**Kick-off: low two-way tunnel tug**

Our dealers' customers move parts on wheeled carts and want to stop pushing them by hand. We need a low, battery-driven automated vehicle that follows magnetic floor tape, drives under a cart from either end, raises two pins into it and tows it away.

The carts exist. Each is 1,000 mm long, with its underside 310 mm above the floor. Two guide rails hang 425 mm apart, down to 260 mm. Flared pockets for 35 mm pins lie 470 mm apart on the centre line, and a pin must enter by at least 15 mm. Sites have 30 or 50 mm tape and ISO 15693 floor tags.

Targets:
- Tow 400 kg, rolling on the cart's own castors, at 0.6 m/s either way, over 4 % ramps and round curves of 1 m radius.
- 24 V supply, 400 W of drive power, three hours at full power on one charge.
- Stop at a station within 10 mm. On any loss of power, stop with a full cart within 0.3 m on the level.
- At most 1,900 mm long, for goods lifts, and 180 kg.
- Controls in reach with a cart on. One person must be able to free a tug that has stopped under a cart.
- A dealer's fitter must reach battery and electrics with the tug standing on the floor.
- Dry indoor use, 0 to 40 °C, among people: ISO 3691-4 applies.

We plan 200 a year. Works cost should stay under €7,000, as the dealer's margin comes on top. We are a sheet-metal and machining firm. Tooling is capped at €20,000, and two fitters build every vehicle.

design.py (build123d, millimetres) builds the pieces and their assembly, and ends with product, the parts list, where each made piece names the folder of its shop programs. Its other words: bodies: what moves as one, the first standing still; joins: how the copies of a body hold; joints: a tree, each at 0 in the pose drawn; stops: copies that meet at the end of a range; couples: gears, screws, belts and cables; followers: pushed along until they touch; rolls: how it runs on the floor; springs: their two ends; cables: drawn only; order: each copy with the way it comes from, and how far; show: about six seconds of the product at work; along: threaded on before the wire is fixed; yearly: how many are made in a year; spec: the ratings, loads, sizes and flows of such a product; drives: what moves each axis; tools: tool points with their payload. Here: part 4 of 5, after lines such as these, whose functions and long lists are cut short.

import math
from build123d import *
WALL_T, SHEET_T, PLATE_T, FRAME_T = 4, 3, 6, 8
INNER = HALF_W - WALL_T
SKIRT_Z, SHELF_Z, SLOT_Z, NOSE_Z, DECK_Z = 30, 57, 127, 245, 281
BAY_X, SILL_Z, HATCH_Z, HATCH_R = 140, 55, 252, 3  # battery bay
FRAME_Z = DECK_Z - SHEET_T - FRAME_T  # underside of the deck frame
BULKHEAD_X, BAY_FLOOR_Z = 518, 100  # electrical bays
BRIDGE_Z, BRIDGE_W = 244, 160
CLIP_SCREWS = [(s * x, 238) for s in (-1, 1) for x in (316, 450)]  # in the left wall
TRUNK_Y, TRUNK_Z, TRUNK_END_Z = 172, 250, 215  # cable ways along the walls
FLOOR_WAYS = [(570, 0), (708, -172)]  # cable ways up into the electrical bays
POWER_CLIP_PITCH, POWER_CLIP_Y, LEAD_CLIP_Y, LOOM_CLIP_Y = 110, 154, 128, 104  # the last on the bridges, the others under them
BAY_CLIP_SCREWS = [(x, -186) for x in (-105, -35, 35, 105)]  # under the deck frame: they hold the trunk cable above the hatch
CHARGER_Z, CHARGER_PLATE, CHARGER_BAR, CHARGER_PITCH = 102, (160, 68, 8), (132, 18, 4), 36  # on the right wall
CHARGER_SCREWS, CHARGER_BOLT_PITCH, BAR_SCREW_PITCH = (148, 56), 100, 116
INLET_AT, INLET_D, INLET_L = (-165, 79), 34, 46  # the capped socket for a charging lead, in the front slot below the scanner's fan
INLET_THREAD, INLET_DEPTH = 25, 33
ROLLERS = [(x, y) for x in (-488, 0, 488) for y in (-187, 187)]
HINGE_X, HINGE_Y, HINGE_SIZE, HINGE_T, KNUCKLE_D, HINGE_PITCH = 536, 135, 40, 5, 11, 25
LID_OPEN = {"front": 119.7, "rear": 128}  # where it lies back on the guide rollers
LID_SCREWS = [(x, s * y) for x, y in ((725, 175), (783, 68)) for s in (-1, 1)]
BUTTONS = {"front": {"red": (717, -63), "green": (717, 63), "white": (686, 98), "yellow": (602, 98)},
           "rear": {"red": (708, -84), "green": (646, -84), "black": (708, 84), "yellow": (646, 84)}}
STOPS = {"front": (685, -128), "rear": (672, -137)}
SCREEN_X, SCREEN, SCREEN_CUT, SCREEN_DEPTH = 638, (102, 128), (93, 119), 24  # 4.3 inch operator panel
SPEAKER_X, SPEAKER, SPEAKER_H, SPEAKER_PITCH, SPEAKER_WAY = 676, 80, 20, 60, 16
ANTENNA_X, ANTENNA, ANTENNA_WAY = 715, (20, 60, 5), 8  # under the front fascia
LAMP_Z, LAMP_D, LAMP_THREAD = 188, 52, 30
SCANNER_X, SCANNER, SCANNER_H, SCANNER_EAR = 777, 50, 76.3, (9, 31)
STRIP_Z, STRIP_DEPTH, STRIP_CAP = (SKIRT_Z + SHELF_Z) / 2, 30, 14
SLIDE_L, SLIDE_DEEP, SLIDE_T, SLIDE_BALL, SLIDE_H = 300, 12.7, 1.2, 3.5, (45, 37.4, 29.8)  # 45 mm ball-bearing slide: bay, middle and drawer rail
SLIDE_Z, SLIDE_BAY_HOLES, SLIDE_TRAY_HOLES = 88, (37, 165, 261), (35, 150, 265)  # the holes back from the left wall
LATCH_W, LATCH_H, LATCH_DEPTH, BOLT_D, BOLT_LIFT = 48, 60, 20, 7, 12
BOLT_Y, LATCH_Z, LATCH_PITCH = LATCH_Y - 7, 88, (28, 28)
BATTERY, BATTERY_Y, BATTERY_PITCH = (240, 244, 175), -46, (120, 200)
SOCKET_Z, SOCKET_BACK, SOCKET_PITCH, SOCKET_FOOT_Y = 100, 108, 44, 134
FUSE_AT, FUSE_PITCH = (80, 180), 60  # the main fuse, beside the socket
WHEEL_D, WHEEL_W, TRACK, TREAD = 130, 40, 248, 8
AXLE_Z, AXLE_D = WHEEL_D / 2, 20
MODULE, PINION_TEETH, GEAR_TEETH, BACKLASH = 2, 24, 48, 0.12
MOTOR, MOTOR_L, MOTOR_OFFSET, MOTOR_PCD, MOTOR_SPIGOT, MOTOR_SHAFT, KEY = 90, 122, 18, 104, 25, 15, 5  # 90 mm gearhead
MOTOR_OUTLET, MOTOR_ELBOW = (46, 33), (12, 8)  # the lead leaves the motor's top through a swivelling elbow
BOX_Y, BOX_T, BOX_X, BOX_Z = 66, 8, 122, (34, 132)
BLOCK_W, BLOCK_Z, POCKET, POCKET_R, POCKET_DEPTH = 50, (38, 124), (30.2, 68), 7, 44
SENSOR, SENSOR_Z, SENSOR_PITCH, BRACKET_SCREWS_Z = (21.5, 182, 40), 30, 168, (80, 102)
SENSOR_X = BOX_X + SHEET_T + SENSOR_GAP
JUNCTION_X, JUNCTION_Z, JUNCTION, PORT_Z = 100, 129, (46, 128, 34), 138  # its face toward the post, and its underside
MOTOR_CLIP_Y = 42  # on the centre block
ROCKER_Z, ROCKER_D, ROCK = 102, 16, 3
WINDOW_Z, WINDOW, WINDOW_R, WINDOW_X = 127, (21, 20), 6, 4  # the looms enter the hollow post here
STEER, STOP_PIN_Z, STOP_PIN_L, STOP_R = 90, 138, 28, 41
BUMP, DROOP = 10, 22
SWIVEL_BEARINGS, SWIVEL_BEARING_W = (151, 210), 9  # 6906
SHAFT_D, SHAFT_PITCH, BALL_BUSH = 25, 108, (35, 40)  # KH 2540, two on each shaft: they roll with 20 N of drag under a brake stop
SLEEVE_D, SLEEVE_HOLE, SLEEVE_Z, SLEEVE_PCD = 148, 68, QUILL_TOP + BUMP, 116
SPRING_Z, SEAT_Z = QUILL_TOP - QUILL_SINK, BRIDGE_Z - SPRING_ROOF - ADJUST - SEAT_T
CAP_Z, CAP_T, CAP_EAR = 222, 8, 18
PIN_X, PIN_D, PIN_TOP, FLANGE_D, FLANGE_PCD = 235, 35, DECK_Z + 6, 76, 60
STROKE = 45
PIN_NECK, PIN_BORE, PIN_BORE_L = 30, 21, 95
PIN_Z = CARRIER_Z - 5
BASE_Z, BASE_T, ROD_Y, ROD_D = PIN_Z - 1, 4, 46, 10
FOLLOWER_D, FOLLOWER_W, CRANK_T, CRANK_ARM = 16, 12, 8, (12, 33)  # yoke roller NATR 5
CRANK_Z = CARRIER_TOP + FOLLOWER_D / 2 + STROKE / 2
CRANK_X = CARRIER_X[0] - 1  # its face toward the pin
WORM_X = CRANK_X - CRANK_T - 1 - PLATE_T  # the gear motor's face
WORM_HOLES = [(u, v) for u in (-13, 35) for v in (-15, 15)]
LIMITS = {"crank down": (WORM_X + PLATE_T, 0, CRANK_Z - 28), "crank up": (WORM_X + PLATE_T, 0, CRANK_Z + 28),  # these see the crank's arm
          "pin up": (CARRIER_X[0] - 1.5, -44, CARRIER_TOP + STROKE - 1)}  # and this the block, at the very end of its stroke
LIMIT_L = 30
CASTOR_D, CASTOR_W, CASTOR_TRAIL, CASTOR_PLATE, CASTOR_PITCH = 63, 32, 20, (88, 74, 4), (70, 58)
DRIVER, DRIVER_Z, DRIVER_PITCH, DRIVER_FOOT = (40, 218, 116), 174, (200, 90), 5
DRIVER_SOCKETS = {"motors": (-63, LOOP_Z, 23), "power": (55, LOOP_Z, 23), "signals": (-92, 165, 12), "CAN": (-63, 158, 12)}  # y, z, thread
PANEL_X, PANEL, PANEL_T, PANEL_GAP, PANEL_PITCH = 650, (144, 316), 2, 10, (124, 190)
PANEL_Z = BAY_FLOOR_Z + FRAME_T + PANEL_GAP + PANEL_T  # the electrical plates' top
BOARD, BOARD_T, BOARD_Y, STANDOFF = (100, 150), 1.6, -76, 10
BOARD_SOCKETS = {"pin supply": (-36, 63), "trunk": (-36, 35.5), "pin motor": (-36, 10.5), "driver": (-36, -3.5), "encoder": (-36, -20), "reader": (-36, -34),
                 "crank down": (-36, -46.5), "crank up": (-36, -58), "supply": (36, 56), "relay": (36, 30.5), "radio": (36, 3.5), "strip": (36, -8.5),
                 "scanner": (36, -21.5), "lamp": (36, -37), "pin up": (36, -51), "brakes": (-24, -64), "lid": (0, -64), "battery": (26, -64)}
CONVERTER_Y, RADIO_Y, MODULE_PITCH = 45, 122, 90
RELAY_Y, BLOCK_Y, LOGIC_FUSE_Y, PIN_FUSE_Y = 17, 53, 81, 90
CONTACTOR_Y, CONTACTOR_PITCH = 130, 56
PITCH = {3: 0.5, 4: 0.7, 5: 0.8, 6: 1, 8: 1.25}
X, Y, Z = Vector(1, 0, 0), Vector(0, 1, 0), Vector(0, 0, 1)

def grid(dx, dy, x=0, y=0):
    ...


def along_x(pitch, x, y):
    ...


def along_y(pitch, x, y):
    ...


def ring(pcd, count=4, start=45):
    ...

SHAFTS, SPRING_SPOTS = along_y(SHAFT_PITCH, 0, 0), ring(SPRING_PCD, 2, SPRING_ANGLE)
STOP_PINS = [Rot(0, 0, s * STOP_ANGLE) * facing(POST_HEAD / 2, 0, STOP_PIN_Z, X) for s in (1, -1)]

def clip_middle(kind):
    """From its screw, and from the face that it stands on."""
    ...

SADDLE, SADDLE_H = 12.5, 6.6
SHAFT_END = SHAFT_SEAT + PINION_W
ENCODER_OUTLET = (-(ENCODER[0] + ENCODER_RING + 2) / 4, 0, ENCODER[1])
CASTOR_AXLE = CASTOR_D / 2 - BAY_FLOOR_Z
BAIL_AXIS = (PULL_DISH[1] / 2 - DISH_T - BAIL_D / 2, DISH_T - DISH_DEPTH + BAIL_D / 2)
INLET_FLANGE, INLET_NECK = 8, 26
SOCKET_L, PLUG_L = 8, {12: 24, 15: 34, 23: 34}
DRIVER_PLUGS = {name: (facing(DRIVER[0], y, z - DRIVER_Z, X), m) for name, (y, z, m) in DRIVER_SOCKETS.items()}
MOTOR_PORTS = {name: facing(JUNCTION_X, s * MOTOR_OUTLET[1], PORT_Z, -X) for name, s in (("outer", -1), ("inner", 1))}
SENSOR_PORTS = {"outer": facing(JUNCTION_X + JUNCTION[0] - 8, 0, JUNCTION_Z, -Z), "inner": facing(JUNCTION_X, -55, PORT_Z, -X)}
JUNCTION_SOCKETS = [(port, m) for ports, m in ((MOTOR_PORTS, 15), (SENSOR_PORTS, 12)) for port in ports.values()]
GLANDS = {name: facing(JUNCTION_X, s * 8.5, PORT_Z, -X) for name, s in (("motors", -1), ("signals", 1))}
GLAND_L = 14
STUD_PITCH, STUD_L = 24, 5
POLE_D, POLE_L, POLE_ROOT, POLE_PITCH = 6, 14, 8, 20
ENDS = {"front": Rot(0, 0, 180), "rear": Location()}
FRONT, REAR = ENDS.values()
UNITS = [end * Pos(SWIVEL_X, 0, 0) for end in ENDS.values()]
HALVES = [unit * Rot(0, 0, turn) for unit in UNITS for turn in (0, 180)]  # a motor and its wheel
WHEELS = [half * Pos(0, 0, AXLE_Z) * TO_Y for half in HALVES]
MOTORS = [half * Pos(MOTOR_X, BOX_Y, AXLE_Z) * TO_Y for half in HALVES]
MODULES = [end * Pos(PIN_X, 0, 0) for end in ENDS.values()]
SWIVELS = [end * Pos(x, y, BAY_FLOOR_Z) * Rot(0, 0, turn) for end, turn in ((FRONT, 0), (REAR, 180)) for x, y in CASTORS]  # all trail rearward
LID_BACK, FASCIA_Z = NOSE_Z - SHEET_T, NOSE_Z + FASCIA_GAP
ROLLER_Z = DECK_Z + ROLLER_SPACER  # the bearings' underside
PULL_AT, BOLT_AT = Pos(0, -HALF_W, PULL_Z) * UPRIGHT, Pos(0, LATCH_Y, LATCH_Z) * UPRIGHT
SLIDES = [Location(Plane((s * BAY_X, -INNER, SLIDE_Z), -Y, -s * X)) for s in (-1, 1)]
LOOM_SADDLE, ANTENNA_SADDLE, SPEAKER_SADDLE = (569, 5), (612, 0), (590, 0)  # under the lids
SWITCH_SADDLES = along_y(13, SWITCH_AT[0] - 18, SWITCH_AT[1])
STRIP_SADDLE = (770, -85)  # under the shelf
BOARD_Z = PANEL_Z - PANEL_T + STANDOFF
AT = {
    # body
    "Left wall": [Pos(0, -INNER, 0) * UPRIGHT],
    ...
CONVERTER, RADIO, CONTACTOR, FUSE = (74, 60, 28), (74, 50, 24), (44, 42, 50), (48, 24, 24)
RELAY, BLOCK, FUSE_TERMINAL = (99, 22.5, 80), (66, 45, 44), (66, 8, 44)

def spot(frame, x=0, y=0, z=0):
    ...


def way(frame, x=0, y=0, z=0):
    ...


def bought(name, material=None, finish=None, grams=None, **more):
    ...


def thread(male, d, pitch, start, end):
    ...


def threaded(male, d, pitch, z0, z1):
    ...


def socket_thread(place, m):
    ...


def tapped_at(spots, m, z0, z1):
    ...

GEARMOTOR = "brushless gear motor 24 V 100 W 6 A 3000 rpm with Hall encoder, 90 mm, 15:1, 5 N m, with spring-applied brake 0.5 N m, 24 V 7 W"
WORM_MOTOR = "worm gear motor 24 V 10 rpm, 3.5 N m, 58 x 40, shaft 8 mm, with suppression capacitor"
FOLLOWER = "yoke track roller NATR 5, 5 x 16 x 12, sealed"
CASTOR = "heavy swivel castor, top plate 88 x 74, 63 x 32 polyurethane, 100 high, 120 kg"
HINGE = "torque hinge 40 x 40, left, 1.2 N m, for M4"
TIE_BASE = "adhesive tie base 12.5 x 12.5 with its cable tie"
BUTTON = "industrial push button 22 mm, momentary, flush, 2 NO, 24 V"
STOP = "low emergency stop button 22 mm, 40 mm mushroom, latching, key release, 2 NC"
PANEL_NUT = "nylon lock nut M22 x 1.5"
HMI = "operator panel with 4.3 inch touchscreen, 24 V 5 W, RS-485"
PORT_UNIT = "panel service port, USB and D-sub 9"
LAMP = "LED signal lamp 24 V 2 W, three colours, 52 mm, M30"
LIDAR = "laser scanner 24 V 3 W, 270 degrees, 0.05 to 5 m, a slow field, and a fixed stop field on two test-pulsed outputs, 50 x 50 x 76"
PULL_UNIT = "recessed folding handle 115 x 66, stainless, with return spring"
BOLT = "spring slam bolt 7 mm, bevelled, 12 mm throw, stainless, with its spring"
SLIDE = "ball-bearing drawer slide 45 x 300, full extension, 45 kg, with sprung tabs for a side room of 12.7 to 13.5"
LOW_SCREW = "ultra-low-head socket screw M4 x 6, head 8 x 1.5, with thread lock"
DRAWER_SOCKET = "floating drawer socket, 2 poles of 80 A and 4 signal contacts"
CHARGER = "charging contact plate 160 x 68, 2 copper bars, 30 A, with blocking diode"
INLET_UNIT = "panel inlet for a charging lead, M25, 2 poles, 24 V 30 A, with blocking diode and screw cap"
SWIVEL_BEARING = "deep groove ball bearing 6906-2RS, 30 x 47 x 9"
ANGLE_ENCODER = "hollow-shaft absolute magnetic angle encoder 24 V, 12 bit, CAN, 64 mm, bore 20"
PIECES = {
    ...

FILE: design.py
    "Pull screw": bought("ISO7380 M4x8 with thread lock", finish="zinc steel"),
    "Bolt case screw": bought("ISO7380 M3x6 with thread lock", finish="zinc steel"),
    "Battery screw": bought("ISO7380 M5x10 with thread lock", finish="zinc steel"),
    "Bay rail screw": bought(LOW_SCREW, "steel", "zinc steel", 1, threads=threaded(True, 4, PITCH[4], 0, -6)),
    "Drawer rail screw": bought(LOW_SCREW, "steel", "zinc steel", 1, threads=threaded(True, 4, PITCH[4], 0, -6)),
    "Socket bracket screw": bought("ISO7380 M4x12", finish="zinc steel"),
    "Socket screw": bought("ISO7380 M4x12", finish="zinc steel"),
    "Fuse holder screw": bought("ISO7380 M4x8 with thread lock", finish="zinc steel"),
    "Charging plate screw": bought("ISO10642 M4x12 with thread lock", finish="zinc steel"),
    "Charging plate bolt": bought("ISO4762 M5x8 with thread lock"),
    "Charging bar screw": bought("ISO10642 M4x8 with thread lock", finish="zinc steel"),
    "Reader bracket screw": bought("ISO7380 M4x8 with thread lock", finish="zinc steel"),
    "Reader screw": bought("ISO4762 M4x16 with nylon patch", finish="zinc steel"),
    "Driver screw": bought("ISO7380 M4x10 with thread lock", finish="zinc steel"),
    "Plate screw": bought("ISO4762 M5x20 with thread lock", finish="zinc steel"),
    "Board screw": bought("ISO7380 M3x6 with thread lock", finish="zinc steel"),
    "Module screw": bought("ISO7380 M4x8 with thread lock", finish="zinc steel"),
    "Contactor screw": bought("ISO7380 M4x8 with thread lock", finish="zinc steel"),
    "DIN rail screw": bought("ISO7380 M4x6 with thread lock", finish="zinc steel"),
    "Grommet": bought("rubber grommet for a 30 mm hole, 30 x 24, 3 mm panel", "rubber", "black rubber", 4, flexible=True),
    "Loop grommet": bought("rubber grommet for a 40 mm hole, 40 x 34, 3 mm panel", "rubber", "black rubber", 5, flexible=True),
    "Floor grommet": bought("rubber grommet for a 30 mm hole, 30 x 24, 8 mm panel", "rubber", "black rubber", 5, flexible=True),
    "Cable clip": bought("nylon P-clip 10 mm, 10 wide, M4", "pa6", "black plastic", 1),
    "Sensor lead clip": bought("nylon P-clip 5 mm, 10 wide, M4", "pa6", "black plastic", 0.6),
    "Motor lead clip": bought("nylon P-clip 7 mm, 10 wide, M4", "pa6", "black plastic", 0.8),
    "Encoder lead clip": bought("nylon P-clip 5 mm, 10 wide, M4", "pa6", "black plastic", 0.6),
    "Loom clip": bought("nylon P-clip 16 mm, 10 wide, M4", "pa6", "black plastic", 1.2),
    "Power clip": bought("nylon P-clip 20 mm, 10 wide, M4", "pa6", "black plastic", 1.4),
    "Clip nut": bought("ISO10511 M4"),
    "Socket bracket nut": bought("ISO10511 M4"),
    "Hinge body nut": bought("CLINCH M4"),
    "Lid nut": bought("CLINCH M4"),
    "Fascia nut": bought("CLINCH M3"),
    "Port nut": bought("CLINCH M3"),
    "Tray nut": bought("CLINCH M4"),
    "Pull nut": bought("CLINCH M4"),
    "Tape sensor nut": bought("CLINCH M4"),
    "Reader nut": bought("CLINCH M4"),
    "Reader bracket nut": bought("CLINCH M4"),
    "Module nut": bought("CLINCH M4"),
    "Power plate nut": bought("CLINCH M4"),
    "Lid saddle": bought(TIE_BASE, "pa66", "black plastic", 0.6),
    "Screen saddle": bought(TIE_BASE, "pa66", "black plastic", 0.6),
    "Shelf saddle": bought(TIE_BASE, "pa66", "black plastic", 0.6),
    "Roller circlip": bought("bore circlip DIN 472 22 x 1, groove 23 x 1.1", "spring steel", "blackened steel", 1, flexible=True),
    "Roller bearing inner ring": bought("BEARING 608"),
    "Roller bearing outer ring": bought("BEARING 608"),
    "Roller spacer": bought("spacer washer 8.2 x 12 x 4", "steel", "zinc steel", 1.9),
    "Wheel gearmotor": bought(GEARMOTOR, "aluminium", "black paint", 3250, threads=tapped_at([(u, v - MOTOR_OFFSET) for u, v in ring(MOTOR_PCD)], 6, 0, -15)),
    "Gearmotor shaft": bought(GEARMOTOR, "steel", "steel", 90, threads=tapped_at([(0, 0)], 5, SHAFT_END, SHAFT_END - 13)),
    "Pinion key": bought("round-ended key DIN 6885, 5 x 5 x 16, of the gear motor", "steel C45", "steel", 2.9),
    "Pinion washer": bought("large or penny washer M5, 20 x 1.2, zinc steel", "steel", "zinc steel", 2.7),
    "Strip grommet": bought("rubber grommet for an 8 mm hole, 8 x 5, 3 mm panel", "rubber", "black rubber", 0.5, flexible=True),
    "Wheel bearing inner ring": bought("BEARING 6004"),
    "Wheel bearing outer ring": bought("BEARING 6004"),
    "Tape sensor": bought("magnetic tape sensor 24 V 1 W, 182 x 40 x 21.5, CAN, IP54", "aluminium", "black paint", 220),
    "Sensor spacer": bought("aluminium spacer 4.3 x 10 x 15", "aluminium", "aluminium", 2.6),
    "Rocker bush": bought("wrapped composite bush 16 x 18 x 25", "mild steel strip with sintered bronze and PTFE lining", "bronze", 10),
    "Steering stop pin": bought("hardened dowel pin 8 m6 x 28, steel, ISO 8734", "bearing steel", "steel", 10.9),
    "Encoder magnet": bought(ANGLE_ENCODER, "pa66", "black plastic", 20),
    "Post circlip": bought("shaft circlip DIN 471 30 x 1.5, groove 28.6 x 1.6", "spring steel", "blackened steel", 3.3, flexible=True),
    "Swivel bearing inner ring": bought(SWIVEL_BEARING, "bearing steel", "steel", 17),
    "Swivel bearing outer ring": bought(SWIVEL_BEARING, "bearing steel", "steel", 33),
    "Swivel encoder": bought(ANGLE_ENCODER, "aluminium", "black paint", 40),
    "Sleeve bush": bought("compact linear ball bush KH 2540 PP, 25 x 35 x 40, sealed and greased, 3.3 kN", "bearing steel", "steel", 66),
    "Grease nipple": bought("grease nipple M6, DIN 71412 A, straight", "steel", "zinc steel", 3.1, threads=threaded(True, 6, PITCH[6], 0, -5.5)),
    "Castor top": bought(CASTOR, "steel", "zinc steel", 280),
    "Castor fork": bought(CASTOR, "steel", "zinc steel", 300),
    "Castor wheel": bought(CASTOR, "polyurethane", "#4a2f12 rubber", 160),
    "Pin bush": bought("wrapped composite bush 35 x 39 x 50", "mild steel strip with sintered bronze and PTFE lining", "bronze", 88),
    "Pin circlip": bought("shaft circlip DIN 471 30 x 1.5, groove 28.6 x 1.6", "spring steel", "blackened steel", 3.3, flexible=True),
    "Pin buffer": bought("polyurethane buffer washer 36 x 48 x 3, 90 Shore A", "polyurethane", "#4a2f12 rubber", 2.9),
    "Pin motor": bought(WORM_MOTOR, "zinc alloy", "zinc alloy", 390, threads=tapped_at(WORM_HOLES, 4, 0, -7)),
    "Pin motor shaft": bought(WORM_MOTOR, "steel", "steel", 18),
    "Cam follower ring": bought(FOLLOWER, "bearing steel", "steel", 3.5),
    "Cam follower roller": bought(FOLLOWER, "bearing steel", "steel", 11),
    "Limit switch": bought("inductive limit switch M8 x 1, flush, 24 V, PNP, 2 mm on any metal", "brass", "nickel", 15, threads=threaded(True, 8, 1, 0, -LIMIT_L)),
    "Limit switch nut": bought("ISO4035 M8x1"),
    "Fascia spacer": bought("nylon spacer 3.2 x 8 x 7", "pa6", "black plastic", 0.4),
    "Hinge fixed leaf": bought(HINGE, "zinc die-cast", "#8c8981 steel", 38),
    "Hinge moving leaf": bought(HINGE, "zinc die-cast", "#8c8981 steel", 27),
    "Bow handle": bought("bow handle, 96 mm centres, plated", "zinc alloy", "chrome", 78),
    "Push button": bought(BUTTON, "pa6", "chrome", 30, threads=threaded(True, 22, 1.5, 0, -16)),
    "Push button nut": bought(PANEL_NUT, "pa6", "black plastic", 3, threads=threaded(False, 22, 1.5, 0, 5)),
    "Red button cap": bought(BUTTON, "PC", "#d8202a plastic", 3),
    "Green button cap": bought(BUTTON, "PC", "#1ea878 plastic", 3),
    "Yellow button cap": bought(BUTTON, "PC", "#e8d848 plastic", 3),
    "White button cap": bought(BUTTON, "PC", "white plastic", 3),
    "Black button cap": bought(BUTTON, "PC", "black plastic", 3),
    "Emergency stop body": bought(STOP, "pa6", "black plastic", 40, threads=threaded(True, 22, 1.5, 0, -16)),
    "Emergency stop head": bought(STOP, "pa6", "#d01820 plastic", 14),
    "Emergency stop lock": bought(STOP, "brass", "nickel", 10),
    "Emergency stop nut": bought(PANEL_NUT, "pa6", "black plastic", 3, threads=threaded(False, 22, 1.5, 0, 5)),
    "Touchscreen": bought(HMI, "ABS", "black plastic", 230, threads=tapped_at(along_y(SCREEN_CUT[1] - 18, 0, 0), 4, -SCREEN_DEPTH, 10 - SCREEN_DEPTH)),
    "Touchscreen glass": bought(HMI, "glass", "#55585c plastic", 20),
    "Screen clamp": bought("panel clamp for the operator panel", "steel", "zinc steel", 25),
    "Main switch": bought("snap-in rocker switch 31 x 25 for a 3 mm panel, 16 A", "pa66", "black plastic", 14),
    "Service port": bought(PORT_UNIT, "aluminium", "aluminium", 20),
    "Service socket": bought(PORT_UNIT, "PBT", "#1c3f94 plastic", 4),
    "Antenna": bought("flat adhesive Wi-Fi antenna 2.4 GHz, for metal", "ABS", "black plastic", 10),
    "Speaker": bought("voice and music speaker 24 V 5 W, RS-485, 80 x 80", "ABS", "#2a2e38 plastic", 130, threads=tapped_at(grid(SPEAKER_PITCH, SPEAKER_PITCH), 4, 0, 10)),
    "Lamp body": bought(LAMP, "PC", "#55585c steel", 35, threads=threaded(True, LAMP_THREAD, 1.5, 0, -18)),
    "Lamp lens": bought(LAMP, "PC", "clear", 10),
    "Lamp nut": bought("nylon lock nut M30 x 1.5", "pa6", "black plastic", 5, threads=threaded(False, LAMP_THREAD, 1.5, 0, 6)),
    "Laser scanner": bought(LIDAR, "aluminium", "black paint", 130),
    "Scanner window": bought(LIDAR, "PC", "black plastic", 30),
    "Contact strip": bought("contact strip (safety edge) 30 x 27, two wires, 8.2 kilohm", "rubber EPDM", "black rubber", 190),
    "Strip end cap": bought("end cap for the safety edge", "rubber EPDM", "black rubber", 13),
    "Pull dish": bought(PULL_UNIT, "stainless steel", "stainless steel", 120),
    "Pull bail": bought(PULL_UNIT, "stainless steel", "chrome", 40),
    "Spring bolt case": bought(BOLT, "stainless steel", "stainless steel", 40),
    "Spring bolt": bought(BOLT, "stainless steel", "#77746c steel", 22),
    "Slide bay rail": bought(SLIDE, "steel", "zinc steel", 161),
    "Slide middle rail": bought(SLIDE, "steel", "zinc steel", 152),
    "Slide drawer rail": bought(SLIDE, "steel", "zinc steel", 122),
    "Slide catch": bought(SLIDE, "pa66", "black plastic", 0.3, flexible=True),
    "Battery": bought("LiFePO4 battery 24 V 60 Ah with protection board, thermistor and coulomb-counting gauge on CAN, steel case with handle, 80 A drawer plug", "steel", "dark grey paint", 16000, threads=tapped_at(grid(*BATTERY_PITCH), 5, 0, 10)),
    "Battery socket": bought(DRAWER_SOCKET, "PBT", "grey plastic", 70, threads=[thread(False, 4, PITCH[4], (x, 0, 0), (x, -10, 0)) for x, _ in along_x(SOCKET_PITCH, 0, 0)]),
    "Socket contact": bought(DRAWER_SOCKET, "copper", "silver", 5),
    "Signal contact": bought(DRAWER_SOCKET, "copper", "gold", 0.5),
    "Tag reader": bought("RFID floor tag reader 24 V 2 W, ISO 15693, CAN, 82 x 82 x 36.5", "ABS", "black plastic", 260),
    "Charging plate": bought(CHARGER, "PA6-GF30", "green plastic", 130, threads=tapped_at(grid(BAR_SCREW_PITCH, CHARGER_PITCH), 4, CHARGER_PLATE[2] + 1 - CHARGER_BAR[2], 0.3)),
    "Charging bar": bought(CHARGER, "copper", "copper", 82),
    "Charging inlet": bought(INLET_UNIT, "pa66", "black plastic", 55, threads=threaded(True, INLET_THREAD, 1.5, 0, -12) + threaded(True, INLET_NECK, 1.5, INLET_FLANGE, INLET_L - 8)),
    "Inlet cap": bought(INLET_UNIT, "pa66", "black plastic", 15, threads=threaded(False, INLET_NECK, 1.5, INLET_FLANGE, INLET_L - 6)),
    "Inlet nut": bought("nylon lock nut M25 x 1.5", "pa6", "black plastic", 4, threads=threaded(False, INLET_THREAD, 1.5, 0, 6)),
    "Motor driver": bought("dual brushless motor driver 24 V, 13.8 A a channel, 27.6 A peak, CAN, two-channel safe torque off, 218 x 116 x 40, with a foot for M4 at each corner", "aluminium", "black anodised aluminium", 850, threads=[socket_thread(*plug) for plug in DRIVER_PLUGS.values()]),
    "Junction box": bought("junction box with two M15 and two M12 sockets and two cable glands, IP65", "pa66", "grey plastic", 200, threads=[socket_thread(*socket) for socket in JUNCTION_SOCKETS]),
    "Motor plug": bought("coded hybrid motor plug M15, 3 pins of 14 A and 12 of 3.6 A", "zinc alloy", "nickel", 25, threads=threaded(False, 15, 1, 0, SOCKET_L)),
    "Sensor plug": bought("coded round plug M12, 5 pins, CAN", "pa66", "black plastic", 12, threads=threaded(False, 12, 1, 0, SOCKET_L)),
    "Signal plug": bought("coded round plug M12, 17 pins of 1.5 A", "pa66", "black plastic", 12, threads=threaded(False, 12, 1, 0, SOCKET_L)),
    "Bus plug": bought("coded round plug M12, 8 pins, CAN and torque-off", "pa66", "black plastic", 12, threads=threaded(False, 12, 1, 0, SOCKET_L)),
    "Power plug": bought("coded round plug M23, 6 pins of 30 A, with cable clamp", "brass", "nickel", 70, threads=threaded(False, 23, 1, 0, SOCKET_L)),
    "Plate spacer": bought("aluminium spacer 5.3 x 10 x 10", "aluminium", "aluminium", 1.5),
    "Board standoff": bought("STANDOFF M3x10"),
    "Logic converter": bought("isolated DC converter 18-36 V to 24 V, 120 W, with 6.3 A input fuse", "aluminium", "aluminium", 260),
    "Radio": bought("Wi-Fi serial client 24 V 3 W, RS-485, with antenna socket", "steel", "dark grey paint", 160),
    "Contactor": bought("DC contactor 100 A, 24 V coil with suppressor and mirror contact", "PBT", "black plastic", 200),
    "Fuse holder": bought("MIDI fuse holder with 40 A fuse, 58 V", "PA6-GF30", "black plastic", 45),
    "DIN rail": bought("top-hat rail EN 60715, 35 x 7.5, 96 long", "steel", "zinc steel", 32),
    "Safety relay": bought("configurable safety relay 24 V: two-channel inputs for the stop and two scanners; inputs for two 8.2 kilohm edges, release, reset and feedback; three undelayed test-pulsed outputs; rail clip", "pa66", "yellow plastic", 190),
    "Distribution block": bought("three-pole distribution terminal block 80 A, rail clip", "pa66", "grey plastic", 120),
    "Fuse terminal": bought("two-level fuse terminal with 6.3 A fuse 5 x 20, rail clip", "pa66", "black plastic", 25),
}


def ids(*names, of=(0, 1)):
    """The copies of these pieces; of=(k, n) gives the k-th of n equal shares: an end's, a wheel's."""
    k, n = of
    return [f"{name}-{i + 1}" for name in names for i in range(k * len(AT[name]) // n, (k + 1) * len(AT[name]) // n)]


def one(name, k=0):
    return f"{name}-{k + 1}"


# ---- Bodies and joints
END_NAMES = list(ENDS)
WHEEL_NAMES = ["front left", "front right", "rear right", "rear left"]
CASTOR_NAMES = ["front right", "front left", "rear left", "rear right"]
LID_PARTS = ["Fascia spacer", "Fascia screw", "Fascia nut", "Hinge moving leaf", "Hinge lid screw", "Lid nut", "Bow handle", "Handle screw", "Push button", "Push button nut",
             "Red button cap", "Green button cap", "Yellow button cap", "Emergency stop body", "Emergency stop head", "Emergency stop lock", "Emergency stop nut"]
OWN_LID_PARTS = [["Front lid", "Front fascia", "White button cap", "Touchscreen", "Touchscreen glass", "Screen clamp", "Screen clamp screw", "Main switch",
                  "Service port", "Service socket", "Port screw", "Port nut", "Antenna", "Screen saddle"], ["Rear lid", "Rear fascia", "Black button cap", "Speaker", "Speaker screw"]]
LID_SADDLES = [ids("Lid saddle")[:-1], ids("Lid saddle")[-1:]]
BODIES, JOINTS, ENDS_AT, COUPLES, FOLLOWERS, SPRINGS, DRIVES = {"frame": ids("Left wall")}, [], [], [], [], [], []


def joint(name, kind, parent, body, members, at, axis, **more):
    BODIES[body] = members
    JOINTS.append({"name": name, "type": kind, "on": parent, "moves": body, "at": at, "axis": axis, **more})


def stop(name, value, first, second):
    ENDS_AT.append({"joint": name, "at": value, "between": [first, second]})

for k, end in enumerate(END_NAMES):
    share, unit, module, frame = (k, 2), UNITS[k], MODULES[k], ENDS[end]

    joint(f"{end} suspension", "slide", "frame", f"{end} quill",
          ids("Quill", "Guide shaft", "Shaft screw", "Steering stop screw", "Quill cap", "Cap screw", "Jack screw", "Swivel encoder", "Swivel bearing outer ring", of=share),
          spot(unit, z=SLEEVE_Z + BALL_BUSH[1]), [0, 0, 1], range=[-DROOP, BUMP])
    stop(f"{end} suspension", -DROOP, one("Quill cap", k), one("Sleeve", k))
    stop(f"{end} suspension", BUMP, one("Quill", k), one("Sleeve", k))
    for spring, at in zip(ids("Suspension spring", of=share), SPRING_SPOTS):
        SPRINGS.append({"copy": spring, "from": [f"{end} quill", spot(unit, *at, SPRING_Z)], "to": ["frame", spot(unit, *at, SEAT_Z)]})

    joint(f"{end} swivel", "hinge", f"{end} quill", f"{end} post",
          ids("Swivel post", "Rocker bush", "Steering stop pin", "Encoder magnet", "Post spacer", "Post circlip", "Swivel bearing inner ring", of=share),
          spot(unit, z=SWIVEL_BEARINGS[0]), [0, 0, 1], range=[-STEER, STEER])
    for pin, angle in zip(ids("Steering stop pin", of=share), (STEER, -STEER)):
        stop(f"{end} swivel", angle, pin, one("Steering stop screw", k))

    joint(f"{end} rocker", "hinge", f"{end} post", f"{end} motor box",
          ids("Centre block", "Rocker pad", "Rocker pin", "Box side", "Box screw", "Wheel gearmotor", "Gearmotor screw", "Axle", "Axle spacer", "Axle washer", "Axle screw",
              "Wheel bearing inner ring", "Sensor bracket", "Sensor bracket screw", "Sensor spacer", "Tape sensor", "Tape sensor screw", "Tape sensor nut",
              "Junction box", "Junction box screw", "Motor plug", "Sensor plug", "Sensor lead clip", "Motor lead clip", "Lead clip screw",
              "Gear case", "Case screw", "Grease nipple", of=share),
          spot(unit, z=ROCKER_Z), [1, 0, 0], range=[-ROCK, ROCK])
    for angle in (-ROCK, ROCK):
        stop(f"{end} rocker", angle, one("Centre block", k), one("Swivel post", k))

    joint(f"{end} pin crank", "hinge", "frame", f"{end} crank", ids("Pin motor shaft", "Crank", "Crank set screw", "Cam follower ring", "Cam follower screw", of=share),
          spot(module, CRANK_X, 0, CRANK_Z), way(module, x=1))
    joint(f"{end} cam follower", "hinge", f"{end} crank", f"{end} follower", ids("Cam follower roller", of=share),
          spot(module, CRANK_X + FOLLOWER_W / 2, 0, CRANK_Z - STROKE / 2), way(module, x=1))
    joint(f"{end} tow pin", "slide", "frame", f"{end} pin", ids("Tow pin", "Pin block", "Block set screw", "Pin circlip", "Pin buffer", of=share),
          spot(module, z=FRAME_Z), [0, 0, 1], range=[BASE_Z - PIN_Z, STROKE])
    stop(f"{end} tow pin", BASE_Z - PIN_Z, one("Tow pin", k), one("Spring base", k))
    stop(f"{end} tow pin", STROKE, one("Pin buffer", k), one("Pin flange", k))
    FOLLOWERS.append({"joint": f"{end} tow pin", "between": [one("Pin block", k), one("Cam follower roller", k)], "toward": 1})
    SPRINGS.append({"copy": one("Pin spring", k), "from": ["frame", spot(module, z=BASE_Z)], "to": [f"{end} pin", spot(module, z=PIN_Z + PIN_BORE_L)]})
    DRIVES.append({"joint": f"{end} pin crank", "by": ids("Pin motor", "Pin motor shaft", of=share), "rated": 3.5, "peak": 7, "speed": 60})

    undone = {}
    for i, screw in enumerate(ids("Lid screw", of=share)):
        name = f"{end} lid screw {i + 1}"
        undone[name] = 14 * 360
        joint(name, "screw", "frame", name, [screw], spot(frame, *LID_SCREWS[i], NOSE_Z), [0, 0, 1], pitch=PITCH[3], range=[0, undone[name]], comes_out=True)
    # A lid weighs on its two hinges with 1.8 N m at most, and they hold 2.4.
    joint(f"{end} lid", "hinge", "frame", f"{end} lid", ids(*OWN_LID_PARTS[k]) + ids(*LID_PARTS, of=share) + LID_SADDLES[k],
          spot(frame, HINGE_X, 0, NOSE_Z + KNUCKLE_D / 2), way(frame, y=-1), range=[0, LID_OPEN[end]], after=undone,
          holds_by=[one("Hinge fixed leaf", 2 * k), one("Hinge moving leaf", 2 * k)])
    stop(f"{end} lid", 0, one(OWN_LID_PARTS[k][0]), one("Lid ledge", k))
    stop(f"{end} lid", LID_OPEN[end], one(["Front fascia", "Rear lid"][k]), ids("Guide roller")[-k])

for k, name in enumerate(WHEEL_NAMES):
    share, box = (k, 4), f"{END_NAMES[k // 2]} motor box"
    joint(f"{name} wheel", "hinge", box, f"{name} wheel", ids("Wheel hub", "Tyre", "Wheel gear", "Gear screw", "Wheel bearing outer ring", of=share),
          spot(WHEELS[k], z=TRACK / 2), [0, -1, 0])
    joint(f"{name} pinion", "hinge", box, f"{name} pinion", ids("Gearmotor shaft", "Pinion key", "Pinion", "Pinion washer", "Pinion screw", of=share),
          spot(MOTORS[k]), [0, -1, 0])
    COUPLES.append({"follows": f"{name} pinion", "drive": f"{name} wheel", "ratio": -GEAR_TEETH / PINION_TEETH, "between": ids("Pinion", "Wheel gear", of=share)})
    # 5 N m x 2 x 0.95. The brakes give 15 N m a wheel: the tyres' grip, about 670 N, stops tug and cart in 0.2 m and holds them on 12 %.
    DRIVES.append({"joint": f"{name} wheel", "by": ids("Wheel gearmotor", "Gearmotor shaft", of=share), "rated": 9.5, "peak": 19, "speed": 600, "brake": True})

for k, name in enumerate(CASTOR_NAMES):
    joint(f"{name} castor swivel", "hinge", "frame", f"{name} castor fork", [one("Castor fork", k)], spot(SWIVELS[k]), [0, 0, 1])
    joint(f"{name} castor", "hinge", f"{name} castor fork", f"{name} castor", [one("Castor wheel", k)], spot(SWIVELS[k], -CASTOR_TRAIL, 0, CASTOR_AXLE), [0, -1, 0])

for k, (x, y) in enumerate(ROLLERS):
    joint(f"guide roller {k + 1}", "hinge", "frame", f"guide roller {k + 1}", ids("Guide roller", "Roller bearing outer ring", "Roller circlip", of=(k, 6)), [x, y, ROLLER_Z], [0, 0, 1])

# The slides stop at full extension; with their catches lifted the drawer comes off.
DRAWN = {"drawer bolt": BOLT_LIFT}
for k, end in enumerate(END_NAMES):
    joint(f"{end} drawer slide", "slide", "frame", f"{end} middle rail", [one("Slide middle rail", k)], spot(SLIDES[k]), [0, -1, 0], range=[0, SLIDE_L / 2], after=dict(DRAWN))
    stop(f"{end} drawer slide", SLIDE_L / 2, one("Slide middle rail", k), one("Slide bay rail", k))
    DRAWN[f"{end} drawer slide"] = SLIDE_L / 2
joint("battery drawer", "slide", "front middle rail", "drawer",
      ids("Battery tray", "Hatch", "Latch pocket", "Pull dish", "Pull screw", "Pull nut", "Spring bolt case", "Bolt case screw", "Battery", "Battery screw",
          "Slide drawer rail", "Slide catch", "Drawer rail screw", "Tray nut"),
      [0, 0, SLIDE_Z], [0, -1, 0], range=[0, SLIDE_L / 2], after=DRAWN)
stop("front drawer slide", 0, one("Battery tray"), one("Socket bracket"))
stop("battery drawer", SLIDE_L / 2, one("Slide catch"), one("Slide middle rail"))
joint("drawer bolt", "slide", "drawer", "drawer bolt", ids("Spring bolt"), [0, BOLT_Y, LATCH_Z], [0, 0, 1], range=[0, BOLT_LIFT], holds_by="hand")  # its own spring shuts it
for lift in (0, BOLT_LIFT):
    stop("drawer bolt", lift, one("Spring bolt"), one("Spring bolt case"))
joint("drawer pull", "hinge", "drawer", "drawer pull", ids("Pull bail"), spot(PULL_AT, 0, *BAIL_AXIS), [-1, 0, 0], range=[0, 90], holds_by="hand")

# ---- Joins
# The body and the drawer are MIG welded in jigs; outside seams are ground flush.
BETWEEN_WALLS = ids("Battery floor", "Battery bulkhead", "End bulkhead", "Drive bridge", "Castor plate", "Deck frame", "Inlet wall", "Slot wall", "Bumper shelf", "Nose band", "Nose top")
JOINS = [[piece, wall, "weld"] for piece in BETWEEN_WALLS for wall in ids("Left wall", "Right wall")]


def join(how, first, second):
    """Each copy of the first with its own copy of the second."""
    JOINS.extend([copy, one(second, k * len(AT[second]) // len(AT[first])), how] for k, copy in enumerate(ids(first)))


for pair in (("Battery bulkhead", "Battery floor"), ("Battery bulkhead", "Deck frame"), ("Castor plate", "End bulkhead"), ("Nose top", "Nose band"),
             ("Nose top", "Deck frame"), ("Lid ledge", "Nose top"), ("Hatch", "Battery tray"), ("Latch pocket", "Hatch")):
    join("weld", *pair)
JOINS += [[one(name, k), wall, "weld"] for k, wall in enumerate(ids("Inlet wall", "Slot wall")) for name in ("Castor plate", "Bumper shelf", "Nose band")]
for pair in (("Roller bearing outer ring", "Guide roller"), ("Wheel bearing outer ring", "Wheel hub"), ("Sleeve bush", "Sleeve"),
             ("Swivel bearing outer ring", "Quill"), ("Rocker pin", "Centre block"), ("Rocker bush", "Swivel post"),
             ("Pin bush", "Pin flange"), ("Hinge body nut", "Nose top"), ("Pull nut", "Hatch"), ("Tape sensor nut", "Sensor bracket"),
             ("Reader nut", "Reader bracket"), ("Reader bracket nut", "Reader bracket"), ("Power plate nut", "Power plate"),
             ("Module nut", "Control plate"), ("Tray nut", "Battery tray"), ("Port nut", "Front lid")):
    join("press", *pair)
for k, (plate, cover) in enumerate((("Control plate", "Front lid"), ("Power plate", "Rear lid"))):
    JOINS += [[copy, one(plate), "press"] for copy in ids("Board standoff", of=(k, 2))]
    JOINS += [[nut, one(cover), "press"] for nut in ids("Lid nut", "Fascia nut", of=(k, 2))] + [[saddle, one(cover), "glue"] for saddle in LID_SADDLES[k]]
for pair in (("Rocker pad", "Centre block"), ("Steering stop pin", "Swivel post"), ("Encoder magnet", "Swivel post"), ("Strip end cap", "Contact strip"), ("Antenna", "Front lid"),
             ("Lamp lens", "Lamp body"), ("Screen saddle", "Touchscreen"), ("Shelf saddle", "Bumper shelf")):
    join("glue", *pair)
for pair in (("Safety relay", "DIN rail"), ("Distribution block", "DIN rail"), ("Fuse terminal", "DIN rail")):
    join("clamp", *pair)
join("overmould", "Tyre", "Wheel hub")
join("snap", "Main switch", "Front lid")

# ---- Cables
BEND = 3.2  # of a cable's corners, in diameters
PIN_LEAD_Y, PIN_LEAD_Z = LEAD_CLIP_Y + clip_middle("lead")[0], BRIDGE_Z - clip_middle("lead")[1]
LOOM_Y, LOOM_Z = -LOOM_CLIP_Y - clip_middle("loom")[0], BRIDGE_Z + FRAME_T + clip_middle("loom")[1]
ENCODER_Y, ENCODER_Z = LOOM_CLIP_Y + clip_middle("sensor")[0], BRIDGE_Z + FRAME_T + clip_middle("sensor")[1]
LEAD_Y, LEAD_Z = clip_middle("sensor")[0] - BOX_Y - BOX_T / 2, BOX_Z[1] + clip_middle("sensor")[1]
MOTOR_LEAD_Y, MOTOR_LEAD_Z = MOTOR_CLIP_Y + clip_middle("motor")[0], BLOCK_Z[1] + clip_middle("motor")[1]
POWER_Z = BRIDGE_Z - clip_middle("power")[1]
POWER_BUNDLE = {"plus": (1, -6), "minus": (6, -1.5), "logic": (3.5, 5), "drives": (-4.2, 1.5), "gauge": (-4.6, -5.6)}  # each lead's y and z in grommets and clips
LID_WIRE_Z, LID_RUN_Z, SHELF_RUN_Z = 226, *(face - SADDLE_H for face in (LID_BACK, SHELF_Z - SHEET_T))
BLOCK_TOP, CONTACTOR_TOP, FUSE_TOP = PANEL_Z + 4 + BLOCK[2], PANEL_Z + CONTACTOR[2] + STUD_L, SILL_Z + FUSE[2] + STUD_L


def run(body, frame, *corners):
    return [(body, (frame * Pos(corner)).position) for corner in corners]


def fixed(frame, *corners):
    return run("frame", frame, *corners)


def cable(d, corners, finish="black rubber"):
    """A cable through these corners, each rounded and carried by its body."""
    bodies, points = zip(*corners)
    ways = [(b - a).normalized() for a, b in zip(points, points[1:])]
    through = [(bodies[0], points[0], ways[0])]
    for body, point, before, after in zip(bodies[1:], points[1:], ways, ways[1:]):
        reach = BEND * d * math.tan(math.radians(before.get_angle(after)) / 2)
        through += [(body, point - before * reach, before), (body, point + after * reach, after)]
    through.append((bodies[-1], points[-1], ways[-1]))
    through = [here for here, last in zip(through, [None] + through) if not last or (here[1] - last[1]).dot(last[2]) > 0.5 or here is through[-1]]
    return {"d": d, "finish": finish, "through": [[body, [round(v, 2) for v in point], [round(v, 4) + 0 for v in heading]] for body, point, heading in through]}


def to_board(socket, z):
    """The last corner, over a socket of the controller board, and the socket."""
    x, y = BOARD_SOCKETS[socket]
    return [(PANEL_X + x, BOARD_Y + y, height) for height in (z, BOARD_Z + BOARD_T)]


def to_driver(socket, x):
    y, z, m = DRIVER_SOCKETS[socket]
    return [(out, y, z) for out in (x, BULKHEAD_X + SHEET_T + DRIVER[0] + PLUG_L[m])]


def along_wall(lead, side=1):
    """From the battery bulkhead, through the clips under the bridge and down through the end bulkhead."""
    dy, dz = POWER_BUNDLE[lead]
    return [(x, side * (TRUNK_Y + dy), z + dz) for x, z in ((170, TRUNK_Z), (270, POWER_Z), (455, POWER_Z), (497, TRUNK_END_Z), (545, TRUNK_END_Z))]


def plug_end(port, m):
    return spot(port, z=PLUG_L[m])


def lid_link(end, first, second):
    """From one contact block to the next."""
    a, b = (Vector(*at, LID_WIRE_Z) for at in (first, second))
    step = (b - a).normalized() * 10.5
    return cable(4, run(f"{end} lid", ENDS[end], a + step, b - step))


def end_cables(k):
    end, unit, frame = END_NAMES[k], UNITS[k], ENDS[END_NAMES[k]]
    box, sensor_x, sensor_z = f"{end} motor box", SENSOR_X + SENSOR[0] / 2, SENSOR_Z + SENSOR[2] + 8
    (motor_x, motor_y), motor_z = MOTOR_OUTLET, AXLE_Z + MOTOR_OFFSET + (MOTOR + MOTOR_ELBOW[1]) / 2
    inner_motor, outer_motor = (plug_end(MOTOR_PORTS[name], 15) for name in ("inner", "outer"))
    inner_sensor, outer_sensor = (plug_end(SENSOR_PORTS[name], 12) for name in ("inner", "outer"))
    strip_way, (encoder_x, _, encoder_z) = (FLOOR_WAYS[1][0], FLOOR_WAYS[1][1] - 8), Vector(ENCODER_OUTLET) + Z * (CAP_Z + CAP_T + 3)

    def loom(name, y, x, dy):
        """Torsion cable, good for 360 degrees a metre: it twists in the hollow post, and its bow round the shaft gives the suspension's travel."""
        gland = spot(GLANDS[name], z=GLAND_L)
        return (run(box, unit, gland, (70, gland[1], PORT_Z), (45, y, WINDOW_Z + 7)) + run(f"{end} post", unit, (-1, y, WINDOW_Z + 7), (-1, y, 200))
                + fixed(unit, (-1, y, LOOM_Z), (x, -45, LOOM_Z), (x, LOOM_Y + dy, LOOM_Z), (90, LOOM_Y + dy, LOOM_Z)))

    def switch_lead(name, dy, dz):
        x, y, z = Vector(LIMITS[name]) + Vector(PIN_X - LIMIT_L, 0, 0)
        return [(x, y, z), (x - 10, y, z), (x - 10, -70, z), *[(out, dy - PIN_LEAD_Y, PIN_LEAD_Z + dz) for out in (x - 10, 440)]]

    return [
        # motors and tape sensors to the junction box, inside the box sides, and its two looms up the post and over the bridge to the driver
        cable(7, run(box, unit, (motor_x, -motor_y, motor_z), (motor_x + 8, -motor_y, motor_z + 1), outer_motor)),
        cable(7, run(box, unit, (-motor_x, motor_y, motor_z), (-motor_x + 12, MOTOR_LEAD_Y, motor_z), (-10, MOTOR_LEAD_Y, MOTOR_LEAD_Z), (10, MOTOR_LEAD_Y, MOTOR_LEAD_Z),
                     (32, MOTOR_LEAD_Y, motor_z + 2), (54, motor_y, PORT_Z - 1), inner_motor)),
        cable(5, run(box, unit, (sensor_x, 0, sensor_z), (sensor_x, 0, sensor_z + 7), (outer_sensor[0], 0, outer_sensor[2] - 7), outer_sensor)),
        cable(5, run(box, unit, (-sensor_x, 0, sensor_z), (-sensor_x, 0, LEAD_Z), (-120, LEAD_Y, LEAD_Z), (25, LEAD_Y, LEAD_Z), (65, *inner_sensor[1:]), inner_sensor)),
        cable(9, loom("motors", -3.6, -46, 3.5) + fixed(unit, (128, -130, 199)) + fixed(frame, (635, -130, 199), *to_driver("motors", 635))),
        cable(7, loom("signals", 4.6, -58, -4.5) + fixed(unit, (124, -136, 186)) + fixed(frame, (608, -136, 186), *to_driver("signals", 608))),
        cable(4, fixed(frame, (584, -136, 186), (606, -141, 186), *to_board("brakes", 180))),  # the brakes' cores leave the signal loom, and pass the driver by
        cable(4, run(f"{end} quill", unit, (encoder_x, 0, encoder_z))
              + fixed(unit, (encoder_x, 0, ENCODER_Z + 3), (-60, 40, ENCODER_Z + 2), (-45, ENCODER_Y, ENCODER_Z), (92, ENCODER_Y, ENCODER_Z))
              + fixed(frame, (485, 131, 198), (566, 131, 198), (566, 90, 160), (566, -40, 143), (590, -96, 143), *to_board("encoder", 143))),
        # tow pin
        cable(5, fixed(frame, *[(PIN_X + WORM_X - 16.5, y, z) for y, z in ((92, CRANK_Z), (106, CRANK_Z), (PIN_LEAD_Y, PIN_LEAD_Z))], (450, PIN_LEAD_Y, PIN_LEAD_Z),
                       (495, 139, 192), (584, 139, 192), (584, 77, 170), (584, -25, 170), (597, -50, 147), *to_board("pin motor", 147))),
        cable(3, fixed(frame, *switch_lead("pin up", 2, 1.5), (495, -143, 204), (560, -143, 204), (640, -152, 195), *to_board("pin up", 165))),
        cable(3, fixed(frame, *switch_lead("crank up", -2, 1.5), (495, -147, 198), (560, -147, 198), (590, -150, 160), *to_board("crank up", 144))),
        cable(3, fixed(frame, *switch_lead("crank down", 0, -2), (495, -146, 193), (534, -146, 193), (570, -124, 150), *to_board("crank down", 144))),
        # driver, tag reader and nose
        cable(5, fixed(frame, to_driver("CAN", 0)[1], (592, *DRIVER_SOCKETS["CAN"][:2]), *to_board("driver", DRIVER_SOCKETS["CAN"][1]))),
        cable(5, fixed(frame, (620, 0, 80), (*FLOOR_WAYS[0], 80), (*FLOOR_WAYS[0], 134), (572, -70, 134), (584, -110, 147), *to_board("reader", 147))),
        cable(5, fixed(frame, (765, -SCANNER / 2, 95), (765, -43, 95), (765, -43, 158), *to_board("scanner", 158))),
        cable(4, fixed(frame, (790, 0, LAMP_Z), (780, 0, LAMP_Z), *to_board("lamp", 153))),
        cable(4, fixed(frame, (816, 0, STRIP_Z), (790, 0, STRIP_Z), (STRIP_SADDLE[0], 0, SHELF_RUN_Z), (STRIP_SADDLE[0], strip_way[1], SHELF_RUN_Z),
                       (*strip_way, STRIP_Z), (*strip_way, 172), *to_board("strip", 172))),
        *[lid_link(end, *pair) for pair in zip(LID_CHAINS[end], LID_CHAINS[end][1:])]]


LID_CHAINS = {end: [BUTTONS[end][colour] for colour in colours] + [STOPS[end]]
              for end, colours in (("front", ("yellow", "white", "green", "red")), ("rear", ("yellow", "black", "red", "green")))}
TRUNK_WALL = INNER - clip_middle("lead")[1], CLIP_SCREWS[0][1] - clip_middle("lead")[0]  # its y and z in the wall's clips
TRUNK = [(115, -BAY_CLIP_SCREWS[0][1] - clip_middle("lead")[0], FRAME_Z - clip_middle("lead")[1]), (150, TRUNK_Y, TRUNK_Z + 2), (270, *TRUNK_WALL), (475, *TRUNK_WALL), (495, TRUNK_Y, TRUNK_END_Z)]
SOCKET_TOP, INLET_TOP = SOCKET_Z + 15, INLET_AT[1] + (INLET_THREAD - 3) / 2

# Rails
#   Battery, 25.6 V 60 Ah: drawer socket, the 40 A fuse beside it, distribution block; 6 mm2. Charging plate and inlet feed the fuse through their diodes, 30 A; 6 mm2.
#     The pack's gauge counts every charge and load, and reports on CAN through the socket's signal contacts to the front board. The pack itself ends a charge.
#   Drives, 24 V, 26 A rated and 54 A for a second: block, contactor, and from there a lead of 2 x 4 mm2 to each driver's M23 plug.
#   Pin motors, 24 V, 1.2 A and 5 A stalled: from behind the contactor, 6.3 A fuse terminal, rear board; the trunk feeds the front one.
#   Logic and brakes, 24 V, 3.6 A of the converter's 5: block, 6.3 A fuse terminal, main switch, isolated converter, front board; the trunk feeds the rear one. Each makes 5 V and 3.3 V.
# Loads and inputs of each end
#   Two wheel motors, 6 A and 12 A peak, each with Hall encoder and a brake of 0.3 A: hybrid lead and M15 plug, junction box; the phases go by the
#     motor loom (6 x 1 mm2) and its M23 plug to the driver's two channels, the Hall wires by the signal loom (17 cores) to its inputs, the brakes' cores on to the board.
#   Two tape sensors: junction box, signal loom, and through the driver onto the CAN bus. Swivel encoder and tag reader: CAN sockets of the board.
#   Pin motor, 0.6 A and 2.5 A stalled: the board's relay, which shorts it when off; its worm holds it. Two switches report the crank, and one the raised pin.
#   These switches, the scanner's two fields and four buttons: 24 V inputs. Lamp: three outputs.
#   Stop button, two NC contacts: through the boards and the trunk, in series with the other end's, to the safety relay. Contact strip, both outputs of the scanner's
#     one fixed stop field, and the yellow reset button: the same way, each to an input of its own.
#   The safety relay acts at once and without the controller. RUN1 and RUN2 each go to a torque-off channel of both drivers, and each holds a relay on both boards:
#     one in the brakes' plus, one in their minus. Either alone takes the torque off and closes the brakes, and so does every loss of power. A third output
#     drops the contactor, whose mirror contact it watches. The slow field lets the controller stop gently before that.
#   Release, the white or black button, while it is held: it drops the safety relay, its two contacts feed the brakes, and the pins run down on the logic fuse's supply,
#     all without the controller. Then the cart rolls off and the tug can be pushed. If the pack is flat, any 24 V on the inlet does.
#   Touchscreen, service port and speaker: RS-485, by the lid's loom. Radio: RS-485, by its own socket of the board.
CABLES = [
    *end_cables(0), *end_cables(1),
    # power
    cable(6, fixed(REAR, (POLE_PITCH / 2, 100, SOCKET_TOP), (POLE_PITCH / 2, 100, 140), (68, 162, 145), (68, FUSE_AT[1] - 5, 120), (68, FUSE_AT[1] - 5, FUSE_TOP)), "red rubber"),
    cable(6, fixed(REAR, (96, 175, FUSE_TOP), (96, 173, 244), *along_wall("plus"), (590, 173, 204), (714, 168, 150), (714, BLOCK_Y, 158), (683, BLOCK_Y, 158)), "red rubber"),
    cable(6, fixed(REAR, (-POLE_PITCH / 2, 102, SOCKET_TOP), (-POLE_PITCH / 2, 102, 190), (30, 178, 240), (110, 178, 248.5), *along_wall("minus"), (590, 181, 213), (703, 181, 172), (703, 120, 150), (703, 69, 150), (683, 69, 150))),
    cable(6, fixed(REAR, (65, 186, CHARGER_Z + CHARGER_PITCH / 2), (96, 184, CHARGER_Z + CHARGER_PITCH / 2), (96, 184, FUSE_TOP)), "red rubber"),
    cable(6, fixed(REAR, (-58, 184, CHARGER_Z - CHARGER_PITCH / 2), (-58, 135, 84), (-58, 90, 140), (-POLE_PITCH / 2, 90, 140), (-POLE_PITCH / 2, 90, SOCKET_TOP))),
    cable(6, fixed(REAR, (88, 175, FUSE_TOP), (88, 175, 200), (-100, 173, 244))
          + fixed(FRONT, *along_wall("plus", -1), (585, -170, 140), (704, -166, 140), (704, -166, INLET_TOP)), "red rubber"),
    cable(6, fixed(REAR, (-18, 102, SOCKET_TOP), (-18, 102, 170), (-60, 186, 225), (-105, 178, 248.5))
          + fixed(FRONT, *along_wall("minus", -1), (600, -178, 150), (712, -166, 150), (712, -166, INLET_TOP))),
    cable(5, fixed(REAR, (0, 86, SOCKET_TOP), (0, 86, 200), (-90, 167.4, 244.4))
          + fixed(FRONT, *along_wall("gauge", -1), (600, -163, 172), (655, -160, 172), *to_board("battery", 168)), "grey rubber"),
    cable(6, fixed(REAR, (650, 70, BLOCK_TOP), (650, 70, 198), (638, CONTACTOR_Y, 198), (638, CONTACTOR_Y, CONTACTOR_TOP)), "red rubber"),
    cable(6, fixed(REAR, (662, CONTACTOR_Y, CONTACTOR_TOP), (662, CONTACTOR_Y, 198), (670, 45, 198), (670, 45, BLOCK_TOP)), "red rubber"),
    cable(9, fixed(REAR, (630, DRIVER_SOCKETS["power"][0], BLOCK_TOP), *to_driver("power", 630))),
    cable(9, fixed(REAR, (630, 68, BLOCK_TOP), (630, 68, 199), (585, 160, 216.5), *along_wall("drives")[::-1])
          + fixed(FRONT, *along_wall("drives", -1), (625, -167, 216.5), *to_driver("power", 625))),
    cable(5, fixed(REAR, (683, 38, 140), (724, 38, 140), (724, PIN_FUSE_Y, 140), (683, PIN_FUSE_Y, 140)), "red rubber"),
    cable(5, fixed(REAR, (617, PIN_FUSE_Y, 134), (594, PIN_FUSE_Y, 134), (594, 24, 138), (586, 0, 152), *to_board("pin supply", 152))),
    cable(4, fixed(REAR, (617, LOGIC_FUSE_Y, 141), (601, LOGIC_FUSE_Y, 141), (601, 55, 141), (594, 36, 137.5)), "red rubber"),  # the release's core joins that lead
    # logic
    cable(5, fixed(REAR, (683, 48, 132), (700, 48, 132), (700, LOGIC_FUSE_Y, 132), (683, LOGIC_FUSE_Y, 132))),
    cable(6, fixed(REAR, (617, LOGIC_FUSE_Y, 150), (594, LOGIC_FUSE_Y, 150), (604, 150, 190), (600, 175, 228), *along_wall("logic")[::-1])
          + fixed(FRONT, *along_wall("logic", -1), (634, -176, 194), (640, -128, 162), (568, -114, 170), (566, -119, 205))
          + run("front lid", FRONT, *[(x, SWITCH_SADDLES[0][1], LID_RUN_Z) for x in (558, 592.3)])),
    cable(6, run("front lid", FRONT, *[(x, SWITCH_SADDLES[1][1], LID_RUN_Z) for x in (592.3, 556)])
          + fixed(FRONT, (576, -106, 192), (659, -100, 160), (642, 38, 187), (638, CONVERTER_Y, 164), (638, CONVERTER_Y, 153))),
    cable(6, fixed(FRONT, (662, CONVERTER_Y, 153), (662, CONVERTER_Y, 178), *to_board("supply", 178))),
    cable(9, fixed(FRONT, *to_board("trunk", 204)[::-1], (575, 95, TRUNK_END_Z), (553, TRUNK_Y, TRUNK_END_Z), *TRUNK[::-1])
          + fixed(REAR, *[(x, -y, z) for x, y, z in TRUNK], (560, -TRUNK_Y, TRUNK_END_Z), *to_board("trunk", TRUNK_END_Z)), "grey rubber"),
    cable(5, fixed(REAR, to_board("trunk", 150)[0], *to_board("supply", 150)), "grey rubber"),  # the trunk's supply cores branch off, so that the rear board has its own fuse
    cable(7, fixed(REAR, (699.5, RELAY_Y, 160), (723, RELAY_Y, 160), (723, -18, 165), *to_board("relay", 165))),
    cable(5, fixed(REAR, (600.5, RELAY_Y, 150), (584, RELAY_Y, 150), (584, CONTACTOR_Y, 150), (628, CONTACTOR_Y, 150))),
    cable(5, fixed(FRONT, (662, RADIO_Y, 149), (662, RADIO_Y, 165), *to_board("radio", 165))),
    cable(2, fixed(FRONT, *[(x, y + s * 8, z) for s in (-1, 1) for x, y, z in to_board("relay", 146)[::s]])),  # the bridging plug
    # lids: each lead is tied under its lid, and hangs in a loop long enough for the lid lying back
    cable(7, fixed(FRONT, *to_board("lid", 202)[::-1], (680, -74, 229), (608, -53, 186))
          + run("front lid", FRONT, (LOOM_SADDLE[0], -30, LID_RUN_Z), (LOOM_SADDLE[0], 40, LID_RUN_Z), (592, 40, LID_RUN_Z))),
    cable(7, fixed(REAR, *to_board("lid", 204)[::-1], (673, -79, 216), (571, -29, 174))
          + run("rear lid", REAR, (563, 0, LID_RUN_Z), (610, 0, LID_RUN_Z), (637, 0, 211), (SPEAKER_X, 0, 211), (SPEAKER_X, 0, 235))),
    cable(4, run("front lid", FRONT, (602, 59, LID_WIRE_Z), (602, 88, LID_WIRE_Z))),
    cable(4, run("front lid", FRONT, (656, 135.5, 231), (672, 59, 231))),
    cable(4, run("rear lid", REAR, (674, 5.6, 238), (649.4, 74.6, LID_WIRE_Z))),
    cable(3, run("front lid", FRONT, (ANTENNA_X, 0, 235), (ANTENNA_X, 0, 232), *[(x, 0, NOSE_Z - SCREEN_DEPTH - SADDLE_H) for x in (702, 595)])
          + fixed(FRONT, (611, -54, 191), (663, -17, 185), (638, RADIO_Y, 180), (638, RADIO_Y, 149))),
]


# ---- Order of assembly
DOWNWARD, UPWARD = [0, 0, 1], [0, 0, -1]  # the side that a piece comes from


def put(names, side=None, travel=40, **more):
    return {"put": names, **({"from": side, "travel": travel} if side else {}), **more}


def each(names, side, travel=40, of=(0, 1)):
    return [put(ids(name, of=of), side, travel) for name in names]


def aside(name, steps, side=None, travel=40, **more):
    """Built on the bench, then put in as one."""
    return [{"group": name, "steps": steps}, put([f"@{name}"], side, travel, **more)]


def bearing(name, k):
    return [one(f"{name} bearing {which} ring", k) for which in ("inner", "outer")]


def weld_body():
    steps = [put(ids("Right wall")), *each(["Battery floor", "Battery bulkhead", "Drive bridge", "End bulkhead", "Castor plate", "Inlet wall", "Slot wall", "Bumper shelf"], [0, -1, 0], 420),
             put(ids("Left wall"), [0, -1, 0]), *each(["Nose band", "Deck frame"], DOWNWARD, 200)]
    for k, end in enumerate(END_NAMES):
        steps += aside(f"{end} nose top", [put([one("Nose top", k)]), *each(["Hinge body nut", "Lid ledge"], UPWARD, of=(k, 2))], DOWNWARD, 80)
    return steps


def box_half(k):
    share, out, back = (k, 4), way(HALVES[k], y=1), way(HALVES[k], y=-1)
    steps = [put(ids("Box side", of=share)), put(ids("Wheel gearmotor", "Gearmotor shaft", of=share), back, 60), put(ids("Gearmotor screw", of=share), out),
             put(ids("Pinion key", of=share), way(HALVES[k], x=1), 60), *each(["Pinion", "Pinion washer", "Pinion screw"], out, of=share)]
    return aside(f"{WHEEL_NAMES[k]} motor", steps, out, 160) + [put(ids("Box screw", of=share), out, 60)]


def wheel_half(k):
    share, out, back = (k, 4), way(HALVES[k], y=1), way(HALVES[k], y=-1)
    steps = [put(ids("Wheel hub", of=share)), put(ids("Tyre", of=share), out, 60),  # moulded round the hub
             put(bearing("Wheel", 2 * k), back), put([one("Axle spacer", 2 * k + 1)], out, 60), put(bearing("Wheel", 2 * k + 1), out, 60),
             *each(["Gear case", "Wheel gear", "Gear screw"], back, 60, share)]
    bracket = [put(ids("Sensor bracket", of=share)), put(ids("Tape sensor nut", of=share), way(HALVES[k], x=-1))]
    return [put([one("Axle spacer", 2 * k)], out, 70), *aside(f"{WHEEL_NAMES[k]} wheel", steps, out, 70), *each(["Axle washer", "Axle screw", "Case screw", "Grease nipple"], out, 80, share),
            *aside(f"{WHEEL_NAMES[k]} sensor bracket", bracket, way(HALVES[k], x=1)),
            *each(["Sensor bracket screw", "Sensor spacer", "Tape sensor", "Tape sensor screw"], way(HALVES[k], x=1), 50, share)]

def drive_unit(k):
    """The looms are threaded down the post and wired to the junction box on the bench."""
    share, ahead, across, end = (k, 2), way(UNITS[k], x=1), way(UNITS[k], y=1), END_NAMES[k]
    post = [put(ids("Swivel post", of=share)), put(ids("Rocker bush", of=share), ahead, 50),
            *[put([pin], way(UNITS[k] * place, z=1)) for pin, place in zip(ids("Steering stop pin", of=share), STOP_PINS)]]
    quill = [put(ids("Quill", of=share)), put(bearing("Swivel", 2 * k), UPWARD), put(ids("Guide shaft", of=share), DOWNWARD, 80),
             *each(["Shaft screw", "Steering stop screw"], UPWARD, of=share)]
    bushes = ids("Sleeve bush", of=share)
    sleeve = [put(ids("Sleeve", of=share)), put(bushes[:2], UPWARD, 50), put(bushes[2:], DOWNWARD, 50), put(ids("Preload screw", of=share), DOWNWARD)]
    steps = [put(ids("Centre block", of=share)), put(ids("Rocker pad", of=share), DOWNWARD, 60), *aside(f"{end} post", post, DOWNWARD, 60), put(ids("Rocker pin", of=share), ahead, 70),
             put(ids("Axle", of=share), across, 260), *box_half(2 * k), *box_half(2 * k + 1), *wheel_half(2 * k), *wheel_half(2 * k + 1),
             *each(["Junction box", "Junction box screw", "Sensor lead clip"], DOWNWARD, 60, share),
             put(ids("Motor lead clip", of=share), path=[[0, 0, 1], way(UNITS[k], y=6), [0, 0, 120]]), put(ids("Lead clip screw", of=share), DOWNWARD, 60),
             *[put([plug], way(AT[name][2 * k + i], z=1), 12) for name in ("Motor plug", "Sensor plug") for i, plug in enumerate(ids(name, of=share))],
             *aside(f"{end} quill", quill, DOWNWARD, 130), put(ids("Post spacer", of=share), DOWNWARD, 120), put(bearing("Swivel", 2 * k + 1), DOWNWARD, 70),
             *each(["Post circlip", "Suspension spring", "Spring seat"], DOWNWARD, 120, share), *aside(f"{end} sleeve", sleeve, DOWNWARD, 120),
             *each(["Quill cap", "Swivel encoder", "Cap screw", "Encoder magnet", "Jack screw"], DOWNWARD, 60, share)]
    screws = ids("Loom clip screw")[k::2]
    return aside(f"{end} drive unit", steps, UPWARD, 280) + each(["Sleeve bolt", "Loom clip", "Encoder lead clip"], DOWNWARD, 80, share) + [put(screws, DOWNWARD, 80)]


def pin_module(k):
    share, ahead, back = (k, 2), way(MODULES[k], x=1), way(MODULES[k], x=-1)
    steps = [put(ids("Pin bracket", of=share)), put(ids("Pin motor", "Pin motor shaft", of=share), back), *each(["Pin motor screw", "Crank"], ahead, 110, share),
             put(ids("Crank set screw", of=share), way(MODULES[k], y=-1), 70), put(ids("Cam follower ring", "Cam follower roller", of=share), ahead, 100),
             put(ids("Cam follower screw", of=share), ahead, 100), *each(["Limit switch", "Limit switch nut"], back, 60, share),
             *aside(f"{END_NAMES[k]} pin flange", [put(ids("Pin flange", of=share)), put(ids("Pin bush", of=share), UPWARD, 60)], DOWNWARD, 60),
             *each(["Flange screw", "Tow pin"], DOWNWARD, 130, share), *each(["Pin buffer", "Pin block", "Pin circlip"], UPWARD, of=share), put(ids("Block set screw", of=share), ahead),
             put(ids("Guide rod", of=share), UPWARD, 120), put(ids("Rod screw", of=share), DOWNWARD),
             *each(["Pin spring", "Spring mandrel", "Spring base", "Base screw"], UPWARD, 110, share)]
    return aside(f"{END_NAMES[k]} pin module", steps, UPWARD, 280) + [put(ids("Pin bracket screw", of=share), DOWNWARD)]
